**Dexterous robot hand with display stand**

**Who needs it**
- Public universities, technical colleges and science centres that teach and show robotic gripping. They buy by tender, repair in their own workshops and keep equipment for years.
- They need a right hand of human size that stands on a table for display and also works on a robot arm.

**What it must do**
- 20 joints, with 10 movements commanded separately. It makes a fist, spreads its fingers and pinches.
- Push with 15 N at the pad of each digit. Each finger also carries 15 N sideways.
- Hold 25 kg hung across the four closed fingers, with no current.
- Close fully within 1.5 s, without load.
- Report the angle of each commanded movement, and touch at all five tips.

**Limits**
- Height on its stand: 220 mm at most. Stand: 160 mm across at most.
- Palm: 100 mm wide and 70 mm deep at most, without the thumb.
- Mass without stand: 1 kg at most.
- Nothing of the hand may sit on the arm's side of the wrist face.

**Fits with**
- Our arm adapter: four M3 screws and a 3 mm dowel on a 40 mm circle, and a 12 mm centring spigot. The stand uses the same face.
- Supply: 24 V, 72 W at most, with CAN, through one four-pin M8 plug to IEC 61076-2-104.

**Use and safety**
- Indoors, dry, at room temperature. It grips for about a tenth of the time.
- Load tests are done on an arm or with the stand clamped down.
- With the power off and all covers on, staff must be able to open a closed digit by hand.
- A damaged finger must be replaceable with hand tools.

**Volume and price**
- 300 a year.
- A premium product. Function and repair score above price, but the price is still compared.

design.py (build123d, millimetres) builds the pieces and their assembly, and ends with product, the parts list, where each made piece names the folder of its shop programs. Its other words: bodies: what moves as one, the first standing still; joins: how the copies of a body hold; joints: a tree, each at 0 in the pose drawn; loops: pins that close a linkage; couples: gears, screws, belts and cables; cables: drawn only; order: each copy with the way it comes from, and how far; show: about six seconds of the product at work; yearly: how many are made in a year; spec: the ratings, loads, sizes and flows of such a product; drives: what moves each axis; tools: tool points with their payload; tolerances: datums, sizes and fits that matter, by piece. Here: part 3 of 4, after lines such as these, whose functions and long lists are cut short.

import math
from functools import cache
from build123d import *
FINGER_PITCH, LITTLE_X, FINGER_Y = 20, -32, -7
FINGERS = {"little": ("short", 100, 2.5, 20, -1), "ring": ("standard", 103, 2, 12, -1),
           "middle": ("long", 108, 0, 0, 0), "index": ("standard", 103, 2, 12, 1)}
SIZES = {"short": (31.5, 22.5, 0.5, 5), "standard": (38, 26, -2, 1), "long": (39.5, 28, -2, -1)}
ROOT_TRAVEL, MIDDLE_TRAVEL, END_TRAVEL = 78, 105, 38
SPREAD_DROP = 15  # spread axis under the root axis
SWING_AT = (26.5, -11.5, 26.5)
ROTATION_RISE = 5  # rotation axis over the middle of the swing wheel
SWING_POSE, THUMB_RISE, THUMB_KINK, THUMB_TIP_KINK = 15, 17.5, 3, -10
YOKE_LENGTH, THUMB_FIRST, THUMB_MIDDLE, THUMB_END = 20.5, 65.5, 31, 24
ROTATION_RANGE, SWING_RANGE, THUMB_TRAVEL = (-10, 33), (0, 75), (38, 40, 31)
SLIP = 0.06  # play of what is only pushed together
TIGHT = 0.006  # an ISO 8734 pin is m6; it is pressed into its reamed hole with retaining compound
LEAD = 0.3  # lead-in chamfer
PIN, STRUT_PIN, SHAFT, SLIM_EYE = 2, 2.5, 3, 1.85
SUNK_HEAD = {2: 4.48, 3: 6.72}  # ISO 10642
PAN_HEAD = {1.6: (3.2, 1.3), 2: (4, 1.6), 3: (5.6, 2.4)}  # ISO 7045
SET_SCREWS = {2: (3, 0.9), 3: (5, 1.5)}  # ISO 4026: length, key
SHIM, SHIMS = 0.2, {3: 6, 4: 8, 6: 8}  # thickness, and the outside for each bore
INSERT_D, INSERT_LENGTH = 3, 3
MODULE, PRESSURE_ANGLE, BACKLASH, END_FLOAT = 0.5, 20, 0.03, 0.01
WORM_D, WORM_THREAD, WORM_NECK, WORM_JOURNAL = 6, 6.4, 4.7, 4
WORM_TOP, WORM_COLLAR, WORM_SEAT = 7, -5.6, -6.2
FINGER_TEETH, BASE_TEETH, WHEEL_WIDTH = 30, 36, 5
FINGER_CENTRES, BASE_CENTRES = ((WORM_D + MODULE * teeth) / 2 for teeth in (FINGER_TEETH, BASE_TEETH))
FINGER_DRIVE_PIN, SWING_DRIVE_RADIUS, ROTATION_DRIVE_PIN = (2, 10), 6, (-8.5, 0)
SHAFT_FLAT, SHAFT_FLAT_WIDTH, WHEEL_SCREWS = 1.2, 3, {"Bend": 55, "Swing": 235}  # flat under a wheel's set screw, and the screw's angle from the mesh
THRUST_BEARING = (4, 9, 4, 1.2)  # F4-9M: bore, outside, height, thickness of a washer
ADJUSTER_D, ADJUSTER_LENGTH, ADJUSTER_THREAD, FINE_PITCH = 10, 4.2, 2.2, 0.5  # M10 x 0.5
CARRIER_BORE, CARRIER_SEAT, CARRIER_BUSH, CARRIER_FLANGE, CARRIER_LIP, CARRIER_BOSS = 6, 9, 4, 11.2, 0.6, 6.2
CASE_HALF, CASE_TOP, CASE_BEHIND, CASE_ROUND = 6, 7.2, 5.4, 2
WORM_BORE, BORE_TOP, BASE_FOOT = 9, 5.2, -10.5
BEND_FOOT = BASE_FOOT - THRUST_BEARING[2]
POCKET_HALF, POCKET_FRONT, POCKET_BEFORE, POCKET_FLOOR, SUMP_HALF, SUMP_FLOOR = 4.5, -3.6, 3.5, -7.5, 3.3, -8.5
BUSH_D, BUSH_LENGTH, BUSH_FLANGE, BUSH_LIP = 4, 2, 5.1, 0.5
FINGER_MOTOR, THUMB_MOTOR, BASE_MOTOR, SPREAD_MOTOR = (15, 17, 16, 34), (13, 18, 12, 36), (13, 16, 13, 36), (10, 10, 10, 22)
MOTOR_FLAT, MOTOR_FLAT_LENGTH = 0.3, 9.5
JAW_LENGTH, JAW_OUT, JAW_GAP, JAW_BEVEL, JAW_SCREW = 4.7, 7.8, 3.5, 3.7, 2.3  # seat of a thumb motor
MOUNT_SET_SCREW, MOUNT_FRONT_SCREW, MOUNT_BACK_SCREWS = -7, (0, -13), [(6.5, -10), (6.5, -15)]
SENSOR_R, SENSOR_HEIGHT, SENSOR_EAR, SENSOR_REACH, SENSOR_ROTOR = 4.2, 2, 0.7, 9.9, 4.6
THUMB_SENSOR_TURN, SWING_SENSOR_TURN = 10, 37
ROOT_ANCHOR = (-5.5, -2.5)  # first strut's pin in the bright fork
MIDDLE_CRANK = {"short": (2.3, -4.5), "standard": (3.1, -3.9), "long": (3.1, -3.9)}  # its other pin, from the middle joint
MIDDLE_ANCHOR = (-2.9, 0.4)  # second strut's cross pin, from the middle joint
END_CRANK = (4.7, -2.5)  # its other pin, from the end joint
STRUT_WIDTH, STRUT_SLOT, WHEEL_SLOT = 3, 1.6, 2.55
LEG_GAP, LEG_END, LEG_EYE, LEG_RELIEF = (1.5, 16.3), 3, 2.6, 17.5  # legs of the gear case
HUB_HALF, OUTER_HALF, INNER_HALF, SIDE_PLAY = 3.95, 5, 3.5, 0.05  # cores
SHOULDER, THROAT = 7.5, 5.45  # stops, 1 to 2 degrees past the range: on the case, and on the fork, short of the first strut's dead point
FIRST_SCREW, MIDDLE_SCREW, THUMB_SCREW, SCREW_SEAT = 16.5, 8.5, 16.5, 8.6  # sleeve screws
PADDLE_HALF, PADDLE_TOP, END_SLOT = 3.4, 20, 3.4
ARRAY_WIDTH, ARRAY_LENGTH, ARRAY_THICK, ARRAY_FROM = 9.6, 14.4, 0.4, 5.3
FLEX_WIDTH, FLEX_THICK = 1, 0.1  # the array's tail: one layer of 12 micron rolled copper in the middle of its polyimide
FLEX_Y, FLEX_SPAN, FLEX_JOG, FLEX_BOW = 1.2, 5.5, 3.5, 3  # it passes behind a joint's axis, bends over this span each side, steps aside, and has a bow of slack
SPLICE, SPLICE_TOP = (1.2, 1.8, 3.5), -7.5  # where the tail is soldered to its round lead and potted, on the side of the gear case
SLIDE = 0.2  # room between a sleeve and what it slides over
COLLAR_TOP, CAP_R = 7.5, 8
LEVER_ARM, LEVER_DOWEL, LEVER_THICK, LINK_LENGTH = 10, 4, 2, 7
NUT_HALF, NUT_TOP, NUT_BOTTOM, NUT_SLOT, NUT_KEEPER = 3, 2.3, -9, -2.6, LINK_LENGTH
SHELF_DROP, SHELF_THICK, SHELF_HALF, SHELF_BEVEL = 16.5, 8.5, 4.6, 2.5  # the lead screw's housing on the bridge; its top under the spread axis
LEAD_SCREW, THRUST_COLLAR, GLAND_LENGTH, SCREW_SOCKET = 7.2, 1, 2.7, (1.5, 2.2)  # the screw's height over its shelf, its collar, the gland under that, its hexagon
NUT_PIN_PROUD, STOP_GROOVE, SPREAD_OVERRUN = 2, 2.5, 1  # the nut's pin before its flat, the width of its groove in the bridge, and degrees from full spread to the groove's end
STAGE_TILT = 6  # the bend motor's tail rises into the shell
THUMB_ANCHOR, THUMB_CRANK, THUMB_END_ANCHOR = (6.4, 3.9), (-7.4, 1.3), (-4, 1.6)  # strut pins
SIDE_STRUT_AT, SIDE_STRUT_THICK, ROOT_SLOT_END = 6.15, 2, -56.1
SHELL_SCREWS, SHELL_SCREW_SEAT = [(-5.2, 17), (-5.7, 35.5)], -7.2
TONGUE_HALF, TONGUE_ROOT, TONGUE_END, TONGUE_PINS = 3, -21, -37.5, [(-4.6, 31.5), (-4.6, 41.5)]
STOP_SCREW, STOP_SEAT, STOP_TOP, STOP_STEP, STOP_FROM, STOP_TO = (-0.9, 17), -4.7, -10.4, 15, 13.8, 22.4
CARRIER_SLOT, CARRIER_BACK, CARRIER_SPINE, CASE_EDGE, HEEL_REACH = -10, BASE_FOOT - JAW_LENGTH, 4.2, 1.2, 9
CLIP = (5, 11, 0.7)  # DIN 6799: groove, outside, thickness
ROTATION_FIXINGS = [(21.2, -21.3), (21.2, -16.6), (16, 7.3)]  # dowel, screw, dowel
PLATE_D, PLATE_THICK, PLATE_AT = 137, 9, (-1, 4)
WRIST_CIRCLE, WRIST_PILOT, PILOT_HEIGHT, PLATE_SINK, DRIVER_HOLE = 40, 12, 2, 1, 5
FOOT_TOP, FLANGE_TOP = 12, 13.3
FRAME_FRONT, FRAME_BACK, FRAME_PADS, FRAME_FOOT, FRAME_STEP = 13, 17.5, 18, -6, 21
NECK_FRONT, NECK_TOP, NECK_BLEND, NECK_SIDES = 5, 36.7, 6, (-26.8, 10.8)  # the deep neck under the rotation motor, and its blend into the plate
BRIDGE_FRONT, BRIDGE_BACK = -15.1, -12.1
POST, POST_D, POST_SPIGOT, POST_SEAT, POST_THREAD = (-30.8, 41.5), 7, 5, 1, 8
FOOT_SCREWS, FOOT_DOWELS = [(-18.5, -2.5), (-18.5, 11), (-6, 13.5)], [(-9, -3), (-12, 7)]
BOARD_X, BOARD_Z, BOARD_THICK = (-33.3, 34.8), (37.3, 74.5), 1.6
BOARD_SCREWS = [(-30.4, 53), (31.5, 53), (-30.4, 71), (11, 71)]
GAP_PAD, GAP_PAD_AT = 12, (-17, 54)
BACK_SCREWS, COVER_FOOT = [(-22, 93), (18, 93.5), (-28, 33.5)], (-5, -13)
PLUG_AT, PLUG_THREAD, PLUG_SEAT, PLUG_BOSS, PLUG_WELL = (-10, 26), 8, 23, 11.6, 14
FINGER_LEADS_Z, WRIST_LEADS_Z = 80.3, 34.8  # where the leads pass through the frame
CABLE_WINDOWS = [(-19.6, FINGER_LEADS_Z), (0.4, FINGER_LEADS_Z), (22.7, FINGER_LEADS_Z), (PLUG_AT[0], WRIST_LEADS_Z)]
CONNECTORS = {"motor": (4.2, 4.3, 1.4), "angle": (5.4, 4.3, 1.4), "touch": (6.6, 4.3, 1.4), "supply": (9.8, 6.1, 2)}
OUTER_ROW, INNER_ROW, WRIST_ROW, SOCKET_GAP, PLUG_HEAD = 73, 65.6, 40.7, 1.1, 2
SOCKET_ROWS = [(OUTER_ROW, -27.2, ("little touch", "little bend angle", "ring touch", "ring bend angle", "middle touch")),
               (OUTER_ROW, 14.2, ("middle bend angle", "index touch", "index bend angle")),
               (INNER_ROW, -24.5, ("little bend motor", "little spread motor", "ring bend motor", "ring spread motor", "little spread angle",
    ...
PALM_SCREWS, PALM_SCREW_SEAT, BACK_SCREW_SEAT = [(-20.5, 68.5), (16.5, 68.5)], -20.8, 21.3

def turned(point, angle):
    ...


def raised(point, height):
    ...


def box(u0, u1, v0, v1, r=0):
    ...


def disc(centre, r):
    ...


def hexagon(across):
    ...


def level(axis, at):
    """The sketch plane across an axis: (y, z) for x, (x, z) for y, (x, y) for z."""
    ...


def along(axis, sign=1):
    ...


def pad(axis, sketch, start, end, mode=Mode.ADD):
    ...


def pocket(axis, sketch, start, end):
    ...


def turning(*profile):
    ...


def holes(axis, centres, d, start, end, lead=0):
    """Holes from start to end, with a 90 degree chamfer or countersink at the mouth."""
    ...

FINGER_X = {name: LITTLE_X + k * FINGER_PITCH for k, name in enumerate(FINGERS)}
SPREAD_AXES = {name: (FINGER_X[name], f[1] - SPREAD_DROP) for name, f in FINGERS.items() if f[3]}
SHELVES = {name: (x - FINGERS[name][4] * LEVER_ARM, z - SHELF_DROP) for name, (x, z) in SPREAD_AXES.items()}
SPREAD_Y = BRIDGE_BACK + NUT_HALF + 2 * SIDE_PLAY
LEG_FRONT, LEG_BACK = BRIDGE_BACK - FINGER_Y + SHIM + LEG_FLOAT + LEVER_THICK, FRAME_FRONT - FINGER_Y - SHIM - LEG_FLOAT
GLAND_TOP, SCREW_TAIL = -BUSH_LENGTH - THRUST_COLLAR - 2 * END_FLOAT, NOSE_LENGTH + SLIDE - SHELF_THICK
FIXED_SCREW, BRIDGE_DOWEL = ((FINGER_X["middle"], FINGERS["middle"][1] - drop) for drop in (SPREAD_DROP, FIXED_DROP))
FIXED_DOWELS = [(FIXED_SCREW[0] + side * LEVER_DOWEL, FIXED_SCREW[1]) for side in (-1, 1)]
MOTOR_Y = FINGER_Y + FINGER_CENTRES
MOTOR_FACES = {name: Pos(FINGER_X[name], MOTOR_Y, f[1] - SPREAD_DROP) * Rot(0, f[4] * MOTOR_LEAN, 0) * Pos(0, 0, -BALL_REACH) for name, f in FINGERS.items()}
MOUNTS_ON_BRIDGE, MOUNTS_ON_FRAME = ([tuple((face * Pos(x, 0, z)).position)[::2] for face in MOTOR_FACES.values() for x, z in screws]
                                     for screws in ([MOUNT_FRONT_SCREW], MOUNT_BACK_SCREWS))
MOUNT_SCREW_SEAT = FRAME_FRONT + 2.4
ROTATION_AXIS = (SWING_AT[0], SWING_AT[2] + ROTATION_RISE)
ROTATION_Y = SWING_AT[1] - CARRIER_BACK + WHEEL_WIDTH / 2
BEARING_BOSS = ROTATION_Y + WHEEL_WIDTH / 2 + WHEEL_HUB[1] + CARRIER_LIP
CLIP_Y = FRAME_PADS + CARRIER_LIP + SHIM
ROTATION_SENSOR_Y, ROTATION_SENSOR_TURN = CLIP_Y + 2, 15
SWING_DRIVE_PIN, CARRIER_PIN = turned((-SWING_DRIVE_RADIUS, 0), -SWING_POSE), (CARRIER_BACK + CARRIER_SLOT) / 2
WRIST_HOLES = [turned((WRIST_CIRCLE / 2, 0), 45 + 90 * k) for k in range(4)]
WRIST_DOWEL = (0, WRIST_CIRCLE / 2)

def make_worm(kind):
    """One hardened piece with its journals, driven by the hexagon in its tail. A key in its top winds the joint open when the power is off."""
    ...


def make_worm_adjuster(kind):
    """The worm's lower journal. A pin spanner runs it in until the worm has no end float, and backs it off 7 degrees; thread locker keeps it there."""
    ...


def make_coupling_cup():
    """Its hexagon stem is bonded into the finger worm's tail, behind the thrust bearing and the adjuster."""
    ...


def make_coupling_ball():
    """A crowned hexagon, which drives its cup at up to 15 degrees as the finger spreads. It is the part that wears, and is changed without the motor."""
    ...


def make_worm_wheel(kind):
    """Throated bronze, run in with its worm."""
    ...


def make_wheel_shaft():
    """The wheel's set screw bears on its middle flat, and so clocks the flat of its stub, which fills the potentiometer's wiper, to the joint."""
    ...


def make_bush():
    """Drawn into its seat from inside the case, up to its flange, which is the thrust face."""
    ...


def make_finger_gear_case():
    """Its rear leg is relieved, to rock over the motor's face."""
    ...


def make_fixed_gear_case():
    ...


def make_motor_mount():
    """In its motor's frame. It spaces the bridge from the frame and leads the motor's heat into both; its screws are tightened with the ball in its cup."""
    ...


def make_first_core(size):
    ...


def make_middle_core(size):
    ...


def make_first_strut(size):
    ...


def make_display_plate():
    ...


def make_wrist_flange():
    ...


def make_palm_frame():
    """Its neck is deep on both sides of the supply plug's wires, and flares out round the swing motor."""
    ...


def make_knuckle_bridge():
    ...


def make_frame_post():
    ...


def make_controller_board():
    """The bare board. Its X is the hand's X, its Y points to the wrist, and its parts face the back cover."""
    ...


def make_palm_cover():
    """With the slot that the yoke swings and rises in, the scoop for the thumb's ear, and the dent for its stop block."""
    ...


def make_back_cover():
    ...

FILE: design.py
def make_dowel(d, length):
    with BuildPart() as pin:
        Cylinder((d + TIGHT) / 2, length, align=(Align.CENTER, Align.CENTER, Align.MIN))
        chamfer(pin.edges().filter_by(GeomType.CIRCLE), d / 10)
    return pin.part


def make_sunk_screw(d, length):
    head = SUNK_HEAD[d] / 2
    with BuildPart() as screw:
        turning((0, -length), (0.4 * d, -length), (d / 2, d / 10 - length), (d / 2, d / 2 - head), (head, 0), (0, 0))
        with BuildSketch():
            RegularPolygon(d / 3, 6, major_radius=False)
        extrude(amount=-0.44 * d, mode=Mode.SUBTRACT)
    return screw.part


def make_pan_screw(d, length):
    head, height = PAN_HEAD[d]
    with BuildPart() as screw:
        turning((0, -length), (0.4 * d, -length), (d / 2, d / 10 - length), (d / 2, 0), (head / 2, 0), (head / 2, height, height / 2), (0, height))
        with BuildSketch(Plane.XY.offset(height)):
            Rectangle(d, d / 4)
            Rectangle(d / 4, d)
        extrude(amount=-0.6 * height, mode=Mode.SUBTRACT)
    return screw.part


def make_set_screw(d):
    length, key = SET_SCREWS[d]
    with BuildPart() as screw:
        turning((0, -length), (0.38 * d, -length), (d / 2, 0.12 * d - length), (d / 2, 0), (0, 0))
        pocket("z", hexagon(key), 0, -0.4 * length)
    return screw.part


def make_shim(bore):
    with BuildPart() as shim:
        pad("z", disc((0, 0), SHIMS[bore] / 2), 0, SHIM)
        holes("z", [(0, 0)], bore + SLIP, 0, SHIM)
    return shim.part


def make_e_clip():
    groove, outside, thick = CLIP
    with BuildPart() as clip:
        pad("z", disc((0, 0), outside / 2), 0, thick)
        holes("z", [(0, 0)], groove, 0, thick)
        pocket("z", box(0, outside, -0.41 * groove, 0.41 * groove), 0, thick)
    return clip.part


def make_gap_pad():
    """As squeezed between frame and board, under the inlet's diode."""
    with BuildPart() as gap_pad:
        pad("z", box(-GAP_PAD / 2, GAP_PAD / 2, -GAP_PAD / 2, GAP_PAD / 2), 0, FRAME_PADS - FRAME_BACK)
    return gap_pad.part


def make_insert():
    with BuildPart() as insert:
        turning((1, -INSERT_LENGTH), (INSERT_D / 2, -INSERT_LENGTH), (INSERT_D / 2, 0), (1, 0))
    return insert.part


# ================================================================ the hand put together
places, bodies = {}, {"palm": []}
joins, joints, loops, couples, drives, tools = [], [], [], [], [], []
WORLD, ACROSS = Location(), Plane.YZ.location  # ACROSS lays a piece's Z along a frame's X
# Every worm's bore is packed with lithium EP grease with MoS2 (NLGI 2); teeth, bushes, pins, eyes, cups and lead screws get the same before they are fitted.
# At a friction of 0.12 a worm passes 35% on its ball thrust bearing and 25% on the bronze faces of the thumb's base; a lead screw with its collar passes 15%.
# With the coupled joints and their pins' friction, 15 N on a straight digit's tip asks 2.4 N m of a finger's wheel and 2.9 of the thumb's.
# That is 320 and 390 N on two teeth at a time: a mean 560 and 610 MPa on new bronze flanks, less once run in; 640 N is the thrust bearing's static rating.
# As in other hands of this kind there is no overload clutch; the teeth begin to yield at 50 N on the straight thumb's tip, and at more on a finger's.
# With the hand on its side, 1.5 kg on a fingertip asks 1.4 N m of its spread drive: 140 N on the lead screw, and 10 MPa on its collar.
# Ratings are at the joint and for a tenth of the time: a motor runs about a second for a grip, and the worm then holds without current. Speed is without load.
RATINGS = {"Finger gearmotor": {"rated": 2.5, "peak": 3.25, "speed": 66}, "Thumb bend gearmotor": {"rated": 3.25, "peak": 3.9, "speed": 40},
           "Thumb base gearmotor": {"rated": 2.25, "peak": 2.7, "speed": 62}, "Spread gearmotor": {"rated": 1.5, "peak": 1.8, "speed": 22}}


def fit(piece, body, at, pressed=(), glued=()):
    """Places one more copy of a piece, and gives its name."""
    places.setdefault(piece, []).append(at)
    name = f"{piece}-{len(places[piece])}"
    bodies.setdefault(body, []).append(name)
    joins.extend([name, other, "press"] for other in pressed)
    joins.extend([name, other, "glue"] for other in glued)
    return name


def point(frame, x=0, y=0, z=0):
    return [round(v, 4) for v in (frame * Pos(x, y, z)).position]


def heading(frame, x, y, z):
    return [round(v, 6) for v in (frame * Pos(x, y, z)).position - frame.position]


def facing(axis, centre, at, sign):
    """A place on a sketch plane, with Z along that axis."""
    return Plane(level(axis, at).from_local_coords(centre), z_dir=along(axis, sign)).location


def put(copies, frame, *moves):
    """A step of the assembly; the moves lead from the place outward, in the given frame."""
    copies = [copies] if isinstance(copies, str) else list(copies)
    if len(moves) > 1:
        return {"put": copies, "path": [heading(frame, *move) for move in moves]}
    return {"put": copies, "from": heading(frame, *Vector(moves[0]).normalized()), "travel": round(Vector(moves[0]).length, 1)}


def hinge(name, on, moves, frame, travel=None, axis=(1, 0, 0), at=(0, 0)):
    joints.append({"name": name, "type": "hinge", "on": on, "moves": moves, "at": point(frame, 0, *at), "axis": heading(frame, *axis)}
                  | ({"range": list(travel)} if travel else {}))


def cross_pin(d, length, body, frame, at, *pressed, glued=()):
    name = fit(f"Dowel {d}x{length}", body, frame * Pos(-length / 2, *at) * ACROSS, pressed, glued)
    return put(name, frame, (length + 4, 0, 0))


def strut_place(near, anchor, far, crank, x):
    a, b = Vector(point(near, x, *anchor)), Vector(point(far, x, *crank))
    return Plane(a, x_dir=b - a, z_dir=heading(near, 1, 0, 0)).location


def four_bar(name, on, near, anchor, onto, far, crank, travel):
    hinge(name, on, name, near, travel, at=anchor)
    loops.append({"between": [name, onto], "at": point(far, 0, *crank), "axis": heading(far, 1, 0, 0)})


def bushes(case, body, stage):
    sides = [stage * Rot(0, 0, turn) for turn in (0, 180)]
    return [put(fit("Wheel shaft bush", body, side * Pos(POCKET_HALF - BUSH_LIP, 0, 0) * ACROSS, [case]), side, (-2.5, 0, 0), (0, 0, 12)) for side in sides]


def potentiometer(fixed, moving, seat, turn):
    sensor = seat * Rot(0, 0, turn)
    unit = [fit("Joint potentiometer", fixed, sensor), fit("Potentiometer wiper", moving, seat)]
    screw = fit("Sensor screw", fixed, sensor * Pos(0, -SENSOR_REACH, SENSOR_EAR))
    return [put(unit, seat, (0, 0, 5)), put(screw, seat, (0, 0, 5))]


def wheel_shaft(fixed, moving, stage, kind, turn):
    """The shaft goes in with its flats towards the wheel's set screw."""
    clock = WHEEL_SCREWS[kind] - 180
    shaft = stage * ACROSS * Rot(0, 0, clock)
    screw = shaft * facing("x", (0, 0), -SHAFT_FLAT - SET_SCREWS[2][0], -1)
    return [put(fit("Wheel shaft", moving, shaft), stage, (16, 0, 0)), put(fit("Wheel set screw", moving, screw), screw, (0, 0, 14)),
            *potentiometer(fixed, moving, shaft * Pos(0, 0, CASE_HALF), turn - clock)]


def worm_drive(joint, wheel_joint, body, case, stage, wheel, ratio, kind):
    """Bush, worm, thrust bearing and adjuster go in along one axis; ratio has the sign of the joint's axis in the stage. Gives the steps, and the worm."""
    rotor, axis = f"{joint} worm", stage * Pos(0, (WORM_D + MODULE * abs(ratio)) / 2, 0)
    worm, seat = fit(f"{kind} worm", rotor, axis * Rot(0, 0, -90)), axis * Pos(0, 0, WORM_SEAT)
    steps = [put(fit("Wheel shaft bush", body, axis * Pos(0, 0, BORE_TOP - BUSH_LIP), [case]), axis, (0, 0, -32)),
             put(worm, axis, (0, 0, -32)) | {"lead": round(math.pi * MODULE, 4), "at": point(axis)}]
    if abs(ratio) == FINGER_TEETH:  # a grip pushes the worm towards its motor
        steps.append(put([fit("Thrust bearing shaft washer", rotor, seat), fit("Thrust bearing housing washer", body, seat)], axis, (0, 0, -18)))
        seat *= Pos(0, 0, -THRUST_BEARING[2])
    steps.append(put(fit(f"{kind.split()[0]} worm adjuster", body, seat * Pos(0, 0, -ADJUSTER_LENGTH), glued=[case]), axis, (0, 0, -18)))
    hinge(rotor, body, rotor, axis, axis=(0, 0, 1))
    couples.append({"follows": rotor, "drive": wheel_joint, "ratio": -ratio, "between": [worm, wheel]})
    return steps, worm


def set_screw(body, face, size, at, side):
    return put(fit("Motor set screw", body, face * facing("y", (0, at), side * (size[0] / 2 - MOTOR_FLAT + SET_SCREWS[3][0]), side)), face, (0, side * 16, 0))


def thumb_motor(joint, body, face, motor, side=-1):
    unit = [fit(motor, body, face), fit(f"{motor} shaft", f"{joint} worm", face * Rot(0, 0, -90))]
    drives.append({"joint": joint, "by": unit} | RATINGS[motor])
    return [put(unit, face, (0, 0, -25)), set_screw(body, face, BASE_MOTOR, -JAW_SCREW, side)]


def finger_motor(name, worm):
    face, rotor, clock = MOTOR_FACES[name], f"{name} bend rotor", Rot(0, 0, -90)
    centre = finger_frames(name)[0] * Pos(0, FINGER_CENTRES, -SPREAD_DROP)
    unit = [fit("Finger gearmotor", "palm", face), fit("Finger gearmotor shaft", rotor, face * clock)]
    ball, cup = fit("Coupling ball", rotor, face * clock, glued=unit[1:]), fit("Coupling cup", f"{name} bend worm", centre * clock, glued=[worm])
    hinge(rotor, "palm", rotor, face, axis=(0, 0, 1))
    couples.append({"follows": rotor, "drive": f"{name} bend worm", "ratio": 1, "between": [ball, cup]})
    drives.append({"joint": f"{name} bend", "by": unit} | RATINGS["Finger gearmotor"])
    return [put(cup, centre, (0, 0, -10)),
            {"group": f"{name} motor", "steps": [{"put": [fit("Finger motor mount", "palm", face)]}, put(unit, face, (0, 0, -22)),
                                                 set_screw("palm", face, FINGER_MOTOR, MOUNT_SET_SCREW, -1), put(ball, face, (0, 0, 6))]},
            put(f"@{name} motor", face, (0, 0, -10))]

def digit_end(body, end):
    """The end core on its two pins; gives the steps, and the core."""
    core = fit("Finger end core", body, end)
    return [put(core, end, (0, 0, 15)), cross_pin(PIN, 10, body, end, (0, 0), core), cross_pin(PIN, 10, body, end, END_CRANK, core)], core


def sleeve_screw(body, frame, height):
    return put(fit("Sleeve screw", body, frame * facing("y", (0, height), SCREW_SEAT, 1)), frame, (0, 15, 0))


def touch_array(body, end, core, base, stage, case):
    """The array goes on the paddle, and the splice at the end of its tail on the gear case."""
    return [put(fit("Touch sensor array", body, end, glued=[core]), end, (0, -10, 0)), put(fit("Touch lead splice", base, stage, glued=[case]), stage, (-4, 0, 0))]


def finger_frames(name):
    size, height, spread, _, side = FINGERS[name]
    root = Pos(FINGER_X[name], FINGER_Y, height - SPREAD_DROP) * Rot(0, side * spread, 0) * Pos(0, 0, SPREAD_DROP)
    middle = root * Pos(0, 0, SIZES[size][0])
    return root, middle, middle * Pos(0, 0, SIZES[size][1])


def finger_bodies(name):
    return f"{name} finger root" if FINGERS[name][3] else "palm", f"{name} finger first", f"{name} finger middle", f"{name} finger end"


def spread_drive(name, case, bridge):
    """Gives the steps on the finger, those behind the frame, the one on the loose bridge, and those under the fitted bridge."""
    _, _, spread, whole, side = FINGERS[name]
    base, link, nut, screw = finger_bodies(name)[0], f"{name} spread link", f"{name} spread nut", f"{name} spread screw"
    pivot = finger_frames(name)[0] * Pos(0, 0, -SPREAD_DROP)
    lever = pivot * Plane((0, LEG_FRONT, 0), x_dir=(-side, 0, 0), z_dir=(0, -1, 0)).location
    pins = [lever * Pos(x, 0, LEVER_THICK) * Rot(180, 0, 0) for x in (0, -LEVER_DOWEL, LEVER_ARM)]
    (x, z), top = SHELVES[name], Vector(point(lever, LEVER_ARM, 0, -SIDE_PLAY))
    low = Vector(x, top.Y, top.Z - math.sqrt(LINK_LENGTH ** 2 - (top.X - x) ** 2))
    slider, shelf, rear = Pos(x, SPREAD_Y, low.Z), Pos(x, SPREAD_Y, z), pivot * Pos(0, LEG_BACK, 0) * BACKWARD
    arm, block, face = fit("Spread lever", base, lever), fit("Spread nut", nut, slider), shelf * Pos(0, 0, -SHELF_THICK)
    on_finger = [put(arm, lever, (0, 0, 8)),
                 *(put(fit(dowel, base, at, into), lever, (0, 0, 10)) for dowel, at, into in
                   zip(("Dowel 2x6", "Dowel 2x4"), pins[1:], ([case, arm], [arm]))),
                 put(fit("Dowel 3x10", base, pins[0] * Pos(0, 0, -3), [case, arm]), lever, (0, 0, 12)),
                 put(fit("Spread link", link, Plane(top, x_dir=low - top, z_dir=(0, 1, 0)).location), WORLD, (0, 6, 0)),
                 put(block, WORLD, (0, 0, -12)),
                 put(fit("Dowel 2x8", nut, slider * facing("y", (0, 0), -NUT_HALF - NUT_PIN_PROUD, 1), [block]), WORLD, (0, -10, 0)),
                 put(fit("Spread trunnion", base, rear, [case]), WORLD, (0, 12, 0)),
                 put(fit("Front pivot shim washer", base, lever * Pos(0, 0, LEVER_THICK)), WORLD, (0, -5, 0)),
                 put(fit("Rear pivot shim washer", base, rear), WORLD, (0, 9, 0))]
    behind = potentiometer("palm", base, rear * Pos(0, 0, FRAME_BACK - FINGER_Y - LEG_BACK), side * (90 - spread))
    spindle, unit = fit("Spread lead screw", screw, shelf), [fit("Spread gearmotor", "palm", face, glued=[bridge]), fit("Spread gearmotor shaft", screw, face)]
    bush = put(fit("Wheel shaft bush", "palm", shelf * Pos(0, 0, -BUSH_LENGTH), [bridge]), WORLD, (0, 0, -12))
    under = [put(spindle, WORLD, (0, 0, -17)),
             put(fit("Spread gland", "palm", shelf * Pos(0, 0, GLAND_TOP - GLAND_LENGTH), glued=[bridge]), WORLD, (0, 0, -10)),
             put(unit, WORLD, (0, 0, -5.2), (0, -15, 0))]
    hinge(f"{name} spread", "palm", base, pivot, (-spread, whole - spread), (0, side, 0))
    if name == "ring":  # it spreads towards the little finger, which goes first
        joints[-1]["after"] = {"little spread": whole - spread}
    hinge(link, base, link, Pos(top), (spread - whole - 5, spread + 1), (0, side, 0))
    lift = [round(LEVER_ARM * (math.sin(math.radians(a)) - math.sin(math.radians(spread))), 2) for a in (0, whole)]
    joints.append({"name": nut, "type": "slide", "on": "palm", "moves": nut, "at": point(slider), "axis": [0, 0, 1], "range": [lift[0] - 0.1, lift[1] + 0.1]})
    hinge(screw, "palm", screw, face, axis=(0, 0, 1))
    loops.append({"between": [link, nut], "at": point(Pos(low)), "axis": [0, 1, 0]})
    couples.append({"follows": screw, "drive": nut, "ratio": -360 / FINE_PITCH, "between": [spindle, block]})
    drives.append({"joint": f"{name} spread", "by": unit} | RATINGS["Spread gearmotor"])
    return on_finger, behind, bush, under


def finger(name):
    """Gives the steps that build and dress the finger, its gear case, and its worm."""
    size = FINGERS[name][0]
    crank = MIDDLE_CRANK[size]
    root, middle, end = finger_frames(name)
    base, first, second, third = finger_bodies(name)
    strut_a, strut_b = f"{name} first strut", f"{name} second strut"
    case = fit("Fixed gear case" if base == "palm" else "Finger gear case", base, root)
    core, wheel = fit(f"Finger first core {size}", first, root), fit("Bend worm wheel", first, root * ACROSS)
    middle_core = fit(f"Finger middle core {size}", second, middle)
    hinge(f"{name} bend", base, first, root, (0, ROOT_TRAVEL))
    hinge(f"{name} middle joint", first, second, middle, (0, MIDDLE_TRAVEL))
    hinge(f"{name} end joint", second, third, end, (0, END_TRAVEL))
    four_bar(strut_a, base, root, ROOT_ANCHOR, second, middle, crank, (0, 85))
    four_bar(strut_b, first, middle, MIDDLE_ANCHOR, third, end, END_CRANK, (0, 120))
    tip_steps, end_core = digit_end(third, end)
    worm_steps, worm = worm_drive(f"{name} bend", f"{name} bend", base, case, root, wheel, FINGER_TEETH, "Finger")
    bare = [{"put": [case]}, *bushes(case, base, root),
            {"group": f"{name} first core", "steps": [{"put": [core]}, put(wheel, root, (0, 0, -18)),
                                                      cross_pin(PIN, 10, first, root, FINGER_DRIVE_PIN, core, glued=[wheel])]},
            put(f"@{name} first core", root, (0, 0, 1.7), (0, -1.6, 0.3), (0, 0, 16)),
            *wheel_shaft(base, first, root, "Bend", 0), *worm_steps,
            {"group": f"{name} middle core", "steps": [
                {"put": [middle_core]},
                put(fit(f"First strut {size}", strut_a, strut_place(root, ROOT_ANCHOR, middle, crank, -STRUT_WIDTH / 2)), root, (0, 0, -10)),
                cross_pin(PIN, 6, second, middle, crank, middle_core)]},
            put(f"@{name} middle core", root, (0, -18, 0)),
            cross_pin(PIN, 8, base, root, ROOT_ANCHOR, case), cross_pin(PIN, 10, first, middle, (0, 0), core),
            put(fit(f"Second strut {size}", strut_b, strut_place(middle, MIDDLE_ANCHOR, end, END_CRANK, -STRUT_WIDTH / 2)), middle, (0, -15, 0)),
            cross_pin(PIN, 10, first, middle, MIDDLE_ANCHOR, core), *tip_steps]
    cap = fit("Fingertip cap", third, end, glued=[end_core])
    dress = [*touch_array(third, end, end_core, base, root, case),  # its tail is laid along the bare cores; sleeves and collar slide over both, on and off
             put(fit(f"Finger first sleeve {size}", first, root), root, (0, 0, 95)), sleeve_screw(first, root, FIRST_SCREW),
             put(fit(f"Finger middle sleeve {size}", second, middle), middle, (0, 0, 55)), sleeve_screw(second, middle, MIDDLE_SCREW),
             put(fit("Finger end collar", third, end), end, (0, 0, 25)), put(cap, end, (0, 0, 18))]
    tools.append({"on": cap, "at": point(end, 0, -CAP_R + 0.3, 15), "payload_kg": 1.5})
    return bare + dress, case, worm


BACKWARD = Plane((0, 0, 0), x_dir=(-1, 0, 0), z_dir=(0, 1, 0)).location
ROTATION = Plane((ROTATION_AXIS[0], ROTATION_Y, ROTATION_AXIS[1]), x_dir=(0, 1, 0), z_dir=(1, 0, 0)).location
CARRIER = Plane(SWING_AT, x_dir=(0, 0, 1), z_dir=(0, -1, 0)).location
YOKE = Pos(SWING_AT) * Rot(0, 0, -SWING_POSE) * Plane((0, 0, 0), x_dir=(0, -1, 0), z_dir=(1, 0, 0)).location
THUMB = YOKE * Pos(0, 0, YOKE_LENGTH) * Rot(THUMB_RISE, 0, 0)
THUMB_STAGE, THUMB_SECOND = (THUMB * Pos(0, 0, THUMB_FIRST) * Rot(angle, 0, 0) for angle in (-STAGE_TILT, THUMB_KINK))
THUMB_TIP = THUMB_SECOND * Pos(0, 0, THUMB_MIDDLE) * Rot(THUMB_TIP_KINK, 0, 0)


def thumb(frame):
    """Gives the steps that build the thumb and mount it in the frame, and those that dress it."""
    base, swing, first, second, third = "thumb carrier", "thumb yoke", "thumb first", "thumb middle", "thumb end"
    carrier, yoke = fit("Thumb carrier", base, CARRIER), fit("Thumb yoke", swing, YOKE)
    core, middle_core = fit("Thumb core", first, THUMB_STAGE), fit("Thumb middle core", second, THUMB_SECOND)
    rotation_wheel, swing_wheel = fit("Rotation worm wheel", base, ROTATION * ACROSS), fit("Swing worm wheel", swing, CARRIER * ACROSS)
    bend_case, bend_wheel = fit("Thumb gear case", first, THUMB_STAGE), fit("Bend worm wheel", second, THUMB_STAGE * ACROSS)
    hinge("thumb rotation", "palm", base, ROTATION, ROTATION_RANGE, (-1, 0, 0))
    hinge("thumb swing", base, swing, CARRIER, SWING_RANGE, (-1, 0, 0))
    hinge("thumb bend", swing, first, THUMB, (0, THUMB_TRAVEL[0]))
    hinge("thumb middle joint", first, second, THUMB_SECOND, (0, THUMB_TRAVEL[1]))
    hinge("thumb end joint", second, third, THUMB_TIP, (0, THUMB_TRAVEL[2]))
    four_bar("thumb side struts", swing, THUMB, THUMB_ANCHOR, second, THUMB_SECOND, THUMB_CRANK, (0, 42))
    four_bar("thumb end strut", first, THUMB, raised(THUMB_END_ANCHOR, THUMB_FIRST), third, THUMB_TIP, END_CRANK, (0, 45))
    struts = [fit("Thumb side strut", "thumb side struts", strut_place(THUMB, THUMB_ANCHOR, THUMB_SECOND, THUMB_CRANK, x))
              for x in (SIDE_STRUT_AT, -SIDE_STRUT_AT - SIDE_STRUT_THICK)]
    end_strut = fit("Thumb end strut", "thumb end strut",
                    strut_place(THUMB, raised(THUMB_END_ANCHOR, THUMB_FIRST), THUMB_TIP, END_CRANK, -STRUT_WIDTH / 2))
    tip_steps, end_core = digit_end(third, THUMB_TIP)
    shaft, *sensor = wheel_shaft(first, second, THUMB_STAGE, "Bend", THUMB_SENSOR_TURN)
    digit = [{"put": [bend_case]}, *bushes(bend_case, first, THUMB_STAGE),
             {"group": "thumb middle core", "steps": [{"put": [middle_core]}, put(bend_wheel, THUMB_SECOND, (0, 0, -18)),
                                                      cross_pin(PIN, 8, second, THUMB_STAGE, FINGER_DRIVE_PIN, middle_core, glued=[bend_wheel])]},
             put("@thumb middle core", THUMB_STAGE, (0, -22, 0)), shaft,
             *worm_drive("thumb bend", "thumb middle joint", first, bend_case, THUMB_STAGE, bend_wheel, FINGER_TEETH, "Thumb bend")[0],
             *thumb_motor("thumb bend", first, THUMB_STAGE * Pos(0, FINGER_CENTRES, BEND_FOOT), "Thumb bend gearmotor"),
             put(core, THUMB_STAGE, (0, -15, 0)), *(cross_pin(SHAFT, 12, first, THUMB, at, core, bend_case) for at in TONGUE_PINS),
             put(end_strut, THUMB_SECOND, (0, -1, 0), (0, -12, 8)),
             cross_pin(PIN, 12, first, THUMB, raised(THUMB_END_ANCHOR, THUMB_FIRST), bend_case), *sensor, *tip_steps]
    whole = [{"put": [carrier]}, *bushes(carrier, base, CARRIER),
             {"group": "yoke", "steps": [{"put": [yoke]}, put(swing_wheel, YOKE, (0, 0, -18)),
                                         cross_pin(PIN, 12, swing, CARRIER, SWING_DRIVE_PIN, yoke, glued=[swing_wheel]),
                                         put(fit("Thumb stop block", swing, YOKE), YOKE, (0, -8, 0)),
                                         put(fit("Long sunk screw", swing, YOKE * facing("y", STOP_SCREW, STOP_TOP, -1)), YOKE, (0, -12, 0))]},
             put("@yoke", YOKE, (0, 0, 20)), *wheel_shaft(base, swing, CARRIER, "Swing", SWING_SENSOR_TURN),
             *worm_drive("thumb swing", "thumb swing", base, carrier, CARRIER, swing_wheel, -BASE_TEETH, "Thumb base")[0],
             *thumb_motor("thumb swing", base, CARRIER * Pos(0, BASE_CENTRES, BASE_FOOT), "Thumb base gearmotor"),
             put(rotation_wheel, ROTATION, (8, 0, 0)),
             put(fit("Dowel 2x10", base, ROTATION * Pos(WHEEL_WIDTH / 2 - 10, *ROTATION_DRIVE_PIN) * ACROSS, [carrier], [rotation_wheel]), ROTATION, (12, 0, 0)),
             {"group": "thumb digit", "steps": digit}, put("@thumb digit", YOKE, (0, 0, 20)), cross_pin(SHAFT, 12, first, THUMB, (0, 0), core),
             put(struts[0], THUMB, (8, 0, 0)), put(struts[1], THUMB, (-2, 0, 0), (0, 0, 80)),
             cross_pin(STRUT_PIN, 16, "thumb side struts", THUMB, THUMB_ANCHOR, *struts),
             cross_pin(STRUT_PIN, 16, "thumb side struts", THUMB_SECOND, THUMB_CRANK, *struts)]
    mount = []
    for y, side in ((BEARING_BOSS - CARRIER_LIP, 1), (FRAME_PADS + CARRIER_LIP, -1)):
        seat = facing("y", ROTATION_AXIS, y, side)
        mount.append(put(fit("Carrier bush", "palm", seat, [frame]), seat, (0, 0, -6)))
    axis, case = Pos(ROTATION_AXIS[0], 0, ROTATION_AXIS[1]) * BACKWARD, fit("Rotation gear case", "palm", ROTATION)
    dowel_a, screw, dowel_b = (ROTATION * Pos(FRAME_BACK - ROTATION_Y, *at) * ACROSS for at in ROTATION_FIXINGS)
    whole += [put(fit("Rotation shaft", base, axis * Pos(0, 0, BEARING_BOSS - CARRIER_LIP), [carrier, rotation_wheel]), WORLD, (0, 14, 0)),
              put(fit("Dowel 2x6", base, CARRIER * facing("x", (0, CARRIER_PIN), ROTATION_RISE + CARRIER_SPINE, -1), [carrier, "Rotation shaft-1"]), WORLD, (0, 0, 10))]
    mount += [{"group": "thumb", "steps": whole}, put("@thumb", WORLD, (0, -50, 0)),
              put(fit("Rotation shaft shim washer", base, axis * Pos(0, 0, CLIP_Y - SHIM)), WORLD, (0, 8, 0)),
              put(fit("Rotation shaft clip", base, axis * Pos(0, 0, CLIP_Y)), WORLD, (10, 0, 0)),
              *potentiometer("palm", base, axis * Pos(0, 0, ROTATION_SENSOR_Y), -ROTATION_SENSOR_TURN),
              {"group": "rotation drive", "steps": [
                  {"put": [case]}, *worm_drive("thumb rotation", "thumb rotation", "palm", case, ROTATION, rotation_wheel, -BASE_TEETH, "Thumb base")[0],
                  *thumb_motor("thumb rotation", "palm", ROTATION * Pos(0, BASE_CENTRES, BASE_FOOT), "Thumb base gearmotor", 1)]},
              put("@rotation drive", WORLD, (0, 0, 9), (0, -40, 0)),
              put([fit("Dowel 2x8", "palm", dowel_a * Pos(0, 0, -8), [case], [frame]), fit("Dowel 2x8", "palm", dowel_b * Pos(0, 0, -8), [frame, case])], WORLD, (0, 10, 0)),
              put(fit("Frame screw", "palm", screw), WORLD, (0, 10, 0))]
    front, cap = fit("Thumb front shell", first, THUMB), fit("Thumb fingertip cap", third, THUMB_TIP, glued=[end_core])
    inserts = [fit("Insert", first, THUMB * facing("x", at, CASE_HALF, -1), [front]) for at in SHELL_SCREWS]
    dress = [*touch_array(third, THUMB_TIP, end_core, first, THUMB_STAGE, bend_case),
             put(fit("Thumb sleeve", second, THUMB_SECOND), THUMB_SECOND, (0, 0, 55)), sleeve_screw(second, THUMB_SECOND, THUMB_SCREW),
             put(cap, THUMB_TIP, (0, 0, 24)),
             {"group": "thumb front shell", "steps": [{"put": [front]}, put(inserts, THUMB, (-8, 0, 0))]}, put("@thumb front shell", THUMB, (15, 0, 0)),
             put(fit("Thumb back shell", first, THUMB), THUMB, (-4, 0, 0), (-10, 0, 0.2)),
             put([fit("Thumb shell screw", first, THUMB * facing("x", at, SHELL_SCREW_SEAT, -1)) for at in SHELL_SCREWS], THUMB, (-20, 0, 0))]
    tools.append({"on": cap, "at": point(THUMB_TIP, 0, -7.6, 15), "payload_kg": 1.5})
    return mount, dress


def screws(piece, axis, centres, at, sign, travel=14):
    """Screws of the palm whose heads lie at one level, and face the way of sign."""
    return put([fit(piece, "palm", facing(axis, centre, at, sign)) for centre in centres], WORLD, tuple(along(axis, sign) * travel))


def ports():
    """For each lead: the kind of its socket, the middle of the mouth in the hand's x and z, and the way that this faces along Z."""
    for z, x, leads in SOCKET_ROWS:
        for lead in leads:
            kind = lead.split()[-1]
            yield lead, (kind, round(x + CONNECTORS[kind][0] / 2, 2), z, -1 if z == WRIST_ROW else 1)
            x += CONNECTORS[kind][0] + SOCKET_GAP


PORTS = dict(ports())


def controller(frame):
    """Gives the steps that fit the board and plug in its leads. Each comes with its own plug, which passes the grommets."""
    board, sockets, plugs = fit("Controller board", "palm", Plane((0, FRAME_PADS, 0), x_dir=(1, 0, 0), z_dir=(0, 1, 0)).location), [], []
    for kind, x, z, way in PORTS.values():
        mouth = Plane((x, FRAME_PADS + BOARD_THICK, z), x_dir=(-way, 0, 0), z_dir=(0, 1, 0)).location
        sockets.append(fit(f"Socket {kind}", "palm", mouth))
        joins.append([sockets[-1], board, "solder"])
        plugs.append(put(fit(f"Plug {kind}", "palm", mouth, sockets[-1:]), mouth, *[(0, 3.2, 0)] * (kind == "supply"), (0, 0, 8)))
    return [{"group": "controller", "steps": [{"put": [board]}, put(sockets, WORLD, (0, 5, 0))]},
            put(fit("Thermal gap pad", "palm", facing("y", GAP_PAD_AT, FRAME_BACK, 1), glued=[frame]), WORLD, (0, 8, 0)), put("@controller", WORLD, (0, 15, 0)),
            screws("Board screw", "y", BOARD_SCREWS, FRAME_PADS + BOARD_THICK, 1), *plugs]


def hand():
    """Places every copy, and gives the order of assembly: each digit goes in as a unit with no press fit to the frame, and the covers go on last."""
    flange, frame, bridge = (fit(piece, "palm", WORLD) for piece in ("Wrist flange", "Palm frame", "Knuckle bridge"))
    steps = [{"put": [frame]}, put(flange, WORLD, (0, 0, -10)),
             put([fit("Dowel 2x8", "palm", facing("z", at, PLATE_THICK + SLIDE, 1), [frame, flange]) for at in FOOT_DOWELS], WORLD, (0, 0, -10)),
             screws("Frame screw", "z", FOOT_SCREWS, PLATE_THICK, -1),
             put(fit("Frame post", "palm", facing("y", POST, BRIDGE_BACK, 1)), WORLD, (0, -10, 0)), screws("Frame screw", "y", [POST], FRAME_BACK, 1)]
    fingers, on_bridge, motors = {}, [{"put": [bridge]}], []
    for name in FINGERS:
        built, case, worm = finger(name)
        if FINGERS[name][3]:
            on_finger, behind, bush, under = spread_drive(name, case, bridge)
            on_bridge.append(bush)
            motors += under
        else:
            on_finger = [put([fit("Dowel 2x6", "palm", facing("y", at, FINGER_Y + LEG_GAP[1] + LEAD, 1), [case]) for at in FIXED_DOWELS], WORLD, (0, 10, 0)),
                         put(fit("Dowel 2x8", "palm", facing("y", BRIDGE_DOWEL, BRIDGE_FRONT, 1), [case]), WORLD, (0, -10, 0))]
            behind = [screws("Frame screw", "y", [FIXED_SCREW], FRAME_PADS, 1)]
        fingers[name] = [{"group": f"{name} finger", "steps": built + on_finger + finger_motor(name, worm)}, put(f"@{name} finger", WORLD, (0, -40, 0)), *behind]
    mount, dress = thumb(frame)
    cover, plate = fit("Palm cover", "palm", WORLD), fit("Display plate", "palm", Pos(*PLATE_AT))
    key = fit("Dowel 3x12", "palm", Pos(*PLATE_AT) * Pos(*WRIST_DOWEL, PLATE_SINK), [plate])
    return [*steps, *mount, *(step for name in ("middle", "index", "ring", "little") for step in fingers[name]),
            {"group": "bridge", "steps": on_bridge}, put("@bridge", WORLD, (0, -15, 0)), screws("Frame screw", "y", [POST], BRIDGE_FRONT, -1),
            screws("Mount screw", "y", MOUNTS_ON_FRAME, MOUNT_SCREW_SEAT, 1), screws("Bridge screw", "y", MOUNTS_ON_BRIDGE, BRIDGE_FRONT, -1), *motors, *dress,
            put(fit("Supply and CAN plug", "palm", facing("y", PLUG_AT, PLUG_SEAT, 1), glued=[frame]), WORLD, (0, 10, 0)),
            put([fit("Cable grommet", "palm", Pos(x, FRAME_BACK, z) * BACKWARD, [frame]) for x, z in CABLE_WINDOWS], WORLD, (0, 8, 0)), *controller(frame),
            {"group": "plate", "steps": [{"put": [plate]}, put(key, WORLD, (0, 0, -14))]}, put("@plate", WORLD, (0, 0, -10)),
            screws("Wrist screw", "z", [(PLATE_AT[0] + x, PLATE_AT[1] + y) for x, y in WRIST_HOLES], PLATE_SINK, -1),
            put(fit("Back cover", "palm", WORLD), WORLD, (0, 10, 0), (0, 0, 2), (0, 30, 0)), screws("Cover screw", "y", BACK_SCREWS, BACK_SCREW_SEAT, 1, 20),
            {"group": "palm cover", "steps": [{"put": [cover]},
                                              put(fit("Insert", "palm", facing("z", COVER_FOOT, FLANGE_TOP, -1), [cover]), WORLD, (0, 0, -8))]},
            put("@palm cover", WORLD, (0, -45, 0)), screws("Cover screw", "y", PALM_SCREWS, PALM_SCREW_SEAT, -1),
            screws("Cover foot screw", "z", [COVER_FOOT], PLATE_THICK, -1, 20)]


order = hand()


# ================================================================ wiring
# PTFE wires, one to a contact: 2 x AWG 30, 3 x AWG 32, 4 x AWG 32 (the JST ACH takes AWG 32 to 28), and AWG 24
MOTOR_LEAD, POT_LEAD, TOUCH_LEAD, SUPPLY_WIRE = 1.0, 0.85, 0.95, 1.1
BEND = 3.3  # bend radius in diameters
PLUG_Y, OVER_PLUGS, BEHIND_MOTORS, BEFORE_MOTORS = 20.4, 21.8, 11.2, -2.3  # lanes in the hand's y
UNDER_FOOT, BESIDE_CASE, BESIDE_CORE, IN_GROOVE = 3.2, -6.7, -4.55, -5.65  # lanes in a finger's y, x, x and x
LANE, BETWEEN_MOTORS = 1.2, 12.4  # side by side in a window, whose middle lane lies this far to the right of a finger


def cable(d, *corners, finish="black rubber"):
    """A lead through corners (body, frame, x, y, z), each rounded to the bend radius."""
    carriers, points = [corner[0] for corner in corners], [Vector(point(*corner[1:])) for corner in corners]
    ways = [(b - a).normalized() for a, b in zip(points, points[1:])]
    through = [(carriers[0], points[0], ways[0])]
    for body, at, before, after in zip(carriers[1:], points[1:], ways, ways[1:]):
        back = max(BEND * d * math.tan(math.radians(before.get_angle(after)) / 2), 0.6)
        through += [(body, at - before * back, before), (body, at + after * back, after)]
    through.append((carriers[-1], points[-1], ways[-1]))
    return {"d": d, "finish": finish, "through": [[body, [round(v, 3) for v in at], [round(v, 4) for v in way]] for body, at, way in through]}


def on(body, frame, *points):
    return [(body, frame, *at) for at in points]


def into_plug(lead, x, z):
    """From its corner behind the frame to the back of its plug; the leads of the inner row pass over the outer one."""
    _, at, mouth, way = PORTS[lead]
    if mouth == INNER_ROW:
        return on("palm", WORLD, (x, OVER_PLUGS, z), (at, OVER_PLUGS, mouth + 7.2), (at, OVER_PLUGS, mouth + 3.4), (at, PLUG_Y, mouth + 0.9), (at, PLUG_Y, mouth))
    return on("palm", WORLD, (x, PLUG_Y, z), (at, PLUG_Y, mouth + way * min(3.3, 1 + abs(at - x) / 4)), (at, PLUG_Y, mouth))


def flex_tail(tip, end, base, stage, *points):
    """A touch array's tail, past the palm side of the end joint and on to its splice; at each point it lies along its segment.
    It bends flatwise, to 40 times its thickness, and lies loose in its grooves, where it bows to take up the 3.5 mm that a fist gives."""
    way = [*on(tip, end, *((-4.2, -PADDLE_HALF - ARRAY_THICK / 2, z) for z in (ARRAY_FROM, 3))), *points,
           *on(base, stage, *((BESIDE_CASE, FLEX_Y, z) for z in (-FLEX_SPAN, SPLICE_TOP)))]
    return {"d": FLEX_THICK, "finish": "black plastic", "through": [[body, point(frame, *at), heading(frame, 0, 0, -1)] for body, frame, *at in way]}


def past_hub(body, frame, x):
    """The tail steps out from a core's side to the gear case's."""
    return on(body, frame, (x, FLEX_Y, SHOULDER + FLEX_JOG), (BESIDE_CASE, FLEX_Y, SHOULDER), (BESIDE_CASE, FLEX_Y, FLEX_SPAN))


def from_splice(body, stage):
    return body, stage, BESIDE_CASE, FLEX_Y, SPLICE_TOP - SPLICE[2]


def finger_cables(name):
    size, height, _, whole, side = FINGERS[name]
    (root, middle, end), (base, first, second, third) = finger_frames(name), finger_bodies(name)
    inward, z, tail = -side or -1, FINGER_LEADS_Z, 1.2 - FINGER_MOTOR[3]

    def lane(way, k):
        """The k-th lane from the middle of the window on this side of the finger."""
        return FINGER_X[name] + BETWEEN_MOTORS - FINGER_PITCH * (way < 0) + k * LANE

    def to_window(lead, x, k):
        """Down beside the gear case, across under it on the outer fingers, and back between the motors."""
        across = name in ("little", "index") and x * side > 0
        way = math.copysign(1, -x if across else x)
        between, low = FINGER_X[name] + way * (FINGER_PITCH / 2 - LANE / 2), height - SPREAD_DROP - 1.2
        down = [(base, root, x, UNDER_FOOT, low - height), ("palm", WORLD, between, FINGER_Y + UNDER_FOOT, low)] if across else [(base, root, x, UNDER_FOOT, low - height)]
        return [*down, *on("palm", WORLD, (between, MOTOR_Y + 4, low), (lane(way, k), FRAME_FRONT - 1, z)), *into_plug(f"{name} {lead}", lane(way, k), z)]

    x, (u, v) = lane(inward, -inward * (name != "index")), turned((0, FINGER_MOTOR[2] / 2), -inward * 45)
    leads = [cable(MOTOR_LEAD, *on("palm", MOTOR_FACES[name], (u, v, tail), (u + inward * 4, v + 2, tail)),
                   *on("palm", WORLD, (x, BEHIND_MOTORS, height - 38), (x, BEHIND_MOTORS, z)), *into_plug(f"{name} bend motor", x, z)),
             cable(POT_LEAD, (base, root, CASE_HALF + 1, UNDER_FOOT, -2.7), *to_window("bend angle", CASE_HALF + 1, {"little": 1, "middle": -1.7, "index": 2}.get(name, -2))),
             flex_tail(third, end, base, root, (second, end, -4.2, -3.6, -4),
                       *on(second, middle, (BESIDE_CORE, FLEX_Y, FLEX_SPAN + FLEX_JOG), (IN_GROOVE, FLEX_Y, FLEX_SPAN)), (first, middle, IN_GROOVE, FLEX_Y, -FLEX_SPAN),
                       (first, root, IN_GROOVE, FLEX_Y - FLEX_BOW, (SIZES[size][0] - FLEX_SPAN + SHOULDER + FLEX_JOG) / 2), *past_hub(first, root, IN_GROOVE)),
             cable(TOUCH_LEAD, from_splice(base, root), *to_window("touch", BESIDE_CASE, {"little": -2, "index": 1}.get(name, 2)))]
    if whole:
        (between, shelf), pivot, x = SHELVES[name], SPREAD_AXES[name], lane(inward, min(inward, 0))
        tail, over = shelf - SHELF_THICK - SPREAD_MOTOR[3] + 1.2, shelf - SHELF_THICK
        leads += [cable(MOTOR_LEAD, *on("palm", WORLD, (between, SPREAD_Y + SPREAD_MOTOR[2] / 2, tail), (between, BEFORE_MOTORS, tail + 2),
                                        (between + inward * 1.5, BEFORE_MOTORS, over), (between + inward * 1.5, BEHIND_MOTORS, over), (x, BEHIND_MOTORS, z)),
                        *into_plug(f"{name} spread motor", x, z)),
                  cable(POT_LEAD, *on("palm", WORLD, (pivot[0], FRAME_BACK + 1.2, pivot[1] - SENSOR_R)), *into_plug(f"{name} spread angle", pivot[0], pivot[1] - 9))]
    return leads


def thumb_cables():
    base, swing, first, second = "thumb carrier", "thumb yoke", "thumb first", "thumb middle"

    def past_neck(lead, k, y, z):
        """Down beside the carrier, back between the frame's neck and the swing motor, and up round that motor to the board."""
        x, low = 2 + k, 24.5 + LANE * k
        return [*on("palm", WORLD, (x, y, z), (x, NECK_FRONT - 3, low), (x, PLUG_Y, low)), *into_plug(f"thumb {lead}", x, (34, 36.6, 36, 35.4)[k])]

    def to_palm(lead, k):
        """Past the root pin, beside the yoke, and up over the swing axis; k counts the lanes."""
        return [(first, THUMB, -7.8, LANE * k - 2, 1.6), *on(swing, YOKE, (-5.1 - LANE * k, 0.5 * k - 2, 13.5), (-4.9 - 1.1 * k, -2, 8.5), (-2.5 - LANE * k, -10.6, 6.5)),
                *past_neck(lead, k, SWING_AT[1] + 0.5 + LANE * k, 37.2)]

    tail, can = BASE_FOOT - BASE_MOTOR[3] + 1.2, BASE_MOTOR[2] / 2
    tail_x, bend_tail, pot_y = ROTATION_AXIS[0] + tail, BEND_FOOT - THUMB_MOTOR[3], ROTATION_SENSOR_Y + 1.2
    return [flex_tail("thumb end", THUMB_TIP, first, THUMB_STAGE, (second, THUMB_SECOND, -4.2, -3.6, THUMB_MIDDLE - 3), *past_hub(second, THUMB_SECOND, BESIDE_CORE)),
            cable(TOUCH_LEAD, from_splice(first, THUMB_STAGE), *on(first, THUMB, (-6.8, 1, 52), (-9, 2.4, 46), (-9, -0.8, 24), (-7.3, -1.5, 11)), *to_palm("touch", 0)),
            cable(POT_LEAD, (first, THUMB_STAGE, CASE_HALF + 1, 3, -3),
                  *on(first, THUMB, (7.2, 7, 57), (7.2, 10.5, 44), (3.5, 14.9, 39), (-3.8, 14.6, 35), (-7.4, 8.3, 30), (-9, 4, 26), (-9, 0.6, 20), (-7.3, -0.2, 11)),
                  *to_palm("bend angle", 1)),
            cable(MOTOR_LEAD, *on(first, THUMB_STAGE, (0, FINGER_CENTRES, bend_tail), (0, FINGER_CENTRES, bend_tail - 3)),
                  (first, THUMB, -7.3, 1.3, 8.5), *to_palm("bend motor", 2)),
            cable(POT_LEAD, (base, CARRIER, CASE_HALF + 1, SENSOR_R, 0), ("palm", WORLD, 16, -6.5, 37.4), *past_neck("swing angle", 3, -6.5, 37.4)),
            cable(MOTOR_LEAD, *on(base, CARRIER, (2.5, BASE_CENTRES - 6, tail), (4, 2.6, tail), (4.5, 2.6, tail + 8)),  # on the can's upper side, near the rotation axis
                  ("palm", WORLD, 23.5, 24.2, 35), *into_plug("thumb swing motor", 20, 34)[1:]),
            cable(MOTOR_LEAD, *on("palm", ROTATION, (-can, BASE_CENTRES, tail), (-can - 3.6, BASE_CENTRES - 2, tail + 1)),
                  ("palm", WORLD, tail_x + 5, -3, WRIST_LEADS_Z), *into_plug("thumb rotation motor", tail_x + 5, WRIST_LEADS_Z)),
            cable(POT_LEAD, ("palm", WORLD, ROTATION_AXIS[0] + 2.1, pot_y, ROTATION_AXIS[1] + 3.6), *into_plug("thumb rotation angle", *ROTATION_AXIS)[1:])]


def supply_wires():
    """Pins 1 to 4: CAN low, CAN high, 0 V and 24 V."""
    return [cable(SUPPLY_WIRE, *on("palm", WORLD, (x, FRAME_FRONT, PLUG_AT[1]), (x, 9, PLUG_AT[1]), (x, 9, WRIST_LEADS_Z),
                                   (x, PLUG_Y, WRIST_LEADS_Z), (x, PLUG_Y, WRIST_ROW - PLUG_HEAD)), finish=f"{colour} rubber")
            for x, colour in zip((PLUG_AT[0] + 1.5 * (1.5 - k) for k in range(4)), ("green", "yellow", "black", "red"))]

# Rails
#   24 V, 3 A at most: host supply -> M8 plug -> four supply wires -> J20 -> 3.5 A fuse, series diode, TVS -> ten DRV8231A bridges
#   3.3 V, 0.15 A: step-down converter U12 -> controller U11, CAN transceiver U13, thermometer U14, I2C switch U15, ten potentiometers,
#     and through a 30 mA resettable fuse each, F2 to F6, the five touch arrays
# Motors, rated and peak, on contacts of 1.5 A: finger bend 0.48 and 0.62 A, thumb bend 0.4 and 0.48, thumb base 0.56 and 0.68, spread 0.22 and 0.27.
#   The controller holds these mean currents at 100 kHz, and the supply's sum under 3 A. Whatever it does, the bridges chop at 0.73, 0.56, 0.81 and 0.32 A,
#   under stall and within the thrust bearings' rating; while it is in reset or blank, all their inputs are pulled low and the motors are off.
# Heat: a finger's winding takes 4.4 W at its rating and a base motor's 7.2 W; a tenth of the time that is 15 and 25 K, and 4 W from all ten motors.
#   The controller follows each winding by its I2t from the palm's temperature, derates it from 85 C, and cuts a stalled motor after 0.3 s.
# Each potentiometer has an ADC input; each array has its own branch of U15, which the controller resets to drop a shorted one. Sockets count along SOCKET_ROWS.
#   little finger: bend motor U1 J9, spread motor U2 J10, their potentiometers J2 and J13, touch array J1 - finger_cables("little")
#   ring finger: bend motor U3 J11, spread motor U4 J12, their potentiometers J4 and J14, touch array J3 - finger_cables("ring")
#   middle finger: bend motor U5 J16, its potentiometer J6, touch array J5 - finger_cables("middle")
#   index finger: bend motor U6 J18, spread motor U7 J17, their potentiometers J8 and J15, touch array J7 - finger_cables("index")
#   thumb: bend motor U8 J24, swing motor U9 J25, rotation motor U10 J19, their potentiometers J22, J23 and J26, touch array J21 - thumb_cables()
# The worms and lead screws lock themselves, so there is no brake; the hand has no stop button, and its host cuts the 24 V.
# Without power, a 1.5 mm hexagon key in the top of a worm winds its joint open: through the slot in each digit's sleeve, the slot in the palm's scoop
#   for the thumb's swing, and the hole in the back cover's side for its rotation.
# Two needs are still missed: with the thumb fully across the palm its shell leaves the swing's key almost no room, and the spread drives have no release.
cables = [*(lead for name in FINGERS for lead in finger_cables(name)), *thumb_cables(), *supply_wires()]

AL6061, AL7075, SS303, SS304 = "aluminium 6061-T6", "aluminium 7075-T6", "stainless steel 303", "stainless steel 304"
SS420, BRASS, NYLON = "stainless steel 420", "brass C360", "PA12"
ALLOY_STEEL, BRONZE = "alloy steel 42CrMo4", "phosphor bronze"  # the shafts' bar is bought quenched and tempered, the bronze as hard-drawn CuSn8
BLACK, SATIN, STEEL, OXIDE = "black anodised", "#1c1c20 paint", "stainless steel", "blackened steel"
# Without load the fingers' bend motors turn at 24,000 rpm and the others at 30,000. Heads are of steel, torques for short-time duty, and the data estimates
FINGER_UNIT = "coreless DC gear motor 16 x 34, 24 V, planetary 72:1, 333 rpm idle, 0.24 N m at 10% duty, hexagon shaft"
THUMB_UNIT = "coreless DC gear motor 13 x 36, 24 V, planetary 150:1, 200 rpm idle, 0.31 N m at 10% duty, hexagon shaft"
BASE_UNIT = "coreless DC gear motor 13 x 36, 24 V, planetary 80:1, 375 rpm idle, 0.25 N m at 10% duty, hexagon shaft"
SPREAD_UNIT = "coreless DC gear motor 10 x 22, 24 V, planetary 64:1, 470 rpm idle, 0.08 N m at 10% duty, hexagon shaft"
SENSOR_UNIT = "hollow-shaft potentiometer 10 k, 3 mm D-hole"
TOUCH_UNIT = "tactile sensor film, 6 x 12 cells, 3.3 V, I2C with its own pull-ups, on a flex circuit tail"


def copies(piece, shape):
    return [place * shape for place in places[piece]]


def made(piece, material, finish, **more):
    return piece, {"folder": piece.lower().replace(" ", "_"), "material": material, "finish": finish, **more}


def bought(piece, what, **more):
    return piece, {"bought": what, **more}


def fine_thread(d, start, end, at=(0, 0), male=True):
    return {"male": male, "d": d, "pitch": FINE_PITCH, "from": [*at, start], "to": [*at, end]}


def adjuster_thread(centres, foot):
    return [fine_thread(ADJUSTER_D, foot, foot + ADJUSTER_THREAD + FINE_PITCH / 2, (0, centres), male=False)]


def worm_bores(centres):
    return ((0, centres, CASE_TOP - 0.5), BUSH_D), ((0, centres, WORM_SEAT), WORM_BORE)


def stage_bores(centres):
    return ((CASE_HALF - 0.5, 0, 0), BUSH_D), *worm_bores(centres)


def seats(*bores):
    """Each within 0.01 of its place: a mesh loses its backlash only when its centres are 0.04 too close."""
    return {"general": "ISO 2768-fH", "features": [{"at": list(at), "d": d, "size": "H6", "position": 0.02, "ra": 0.8} for at, d in bores]}


def pressed_round(d, z):
    return {"general": "ISO 2768-fH", "features": [{"at": [d / 2, 0, z], "size": "js6"}]}


def pose(little, ring, middle, index, rotation, swing, bend, spread=False):
    moves = {f"{name} bend": angle for name, angle in zip(FINGERS, (little, ring, middle, index))}
    moves |= {f"{name} spread": (f[3] - f[2]) * spread for name, f in FINGERS.items() if f[3]}
    return moves | {"thumb rotation": rotation, "thumb swing": swing, "thumb bend": bend}


if __name__ == "__main__":
    assembly = Compound(children=[
        *copies("Display plate", make_display_plate()),  # Display plate
        *copies("Wrist flange", make_wrist_flange()),  # Wrist flange
        *copies("Palm frame", make_palm_frame()),  # Palm frame
        *copies("Knuckle bridge", make_knuckle_bridge()),  # Knuckle bridge
        *copies("Frame post", make_frame_post()),  # Frame post
        *copies("Palm cover", make_palm_cover()),  # Palm cover
        *copies("Back cover", make_back_cover()),  # Back cover
        *copies("Controller board", make_controller_board()),  # Controller board
        *copies("Finger worm", make_worm("Finger")),  # Finger worm
        *copies("Thumb bend worm", make_worm("Thumb bend")),  # Thumb bend worm
        *copies("Thumb base worm", make_worm("Thumb base")),  # Thumb base worm
        *copies("Finger worm adjuster", make_worm_adjuster("Finger")),  # Finger worm adjuster
        *copies("Thumb worm adjuster", make_worm_adjuster("Thumb")),  # Thumb worm adjuster
        *copies("Coupling cup", make_coupling_cup()),  # Coupling cup
        *copies("Coupling ball", make_coupling_ball()),  # Coupling ball
        *copies("Bend worm wheel", make_worm_wheel("Bend")),  # Bend worm wheel
        *copies("Swing worm wheel", make_worm_wheel("Swing")),  # Swing worm wheel
        *copies("Rotation worm wheel", make_worm_wheel("Rotation")),  # Rotation worm wheel
        *copies("Wheel shaft", make_wheel_shaft()),  # Wheel shaft
        *copies("Wheel shaft bush", make_bush()),  # Wheel shaft bush
        *copies("Finger gear case", make_finger_gear_case()),  # Finger gear case
        *copies("Fixed gear case", make_fixed_gear_case()),  # Fixed gear case
        *copies("Finger motor mount", make_motor_mount()),  # Finger motor mount
        *copies("Finger first core short", make_first_core("short")),  # Finger first core short
        *copies("Finger middle core short", make_middle_core("short")),  # Finger middle core short
        *copies("First strut short", make_first_strut("short")),  # First strut short
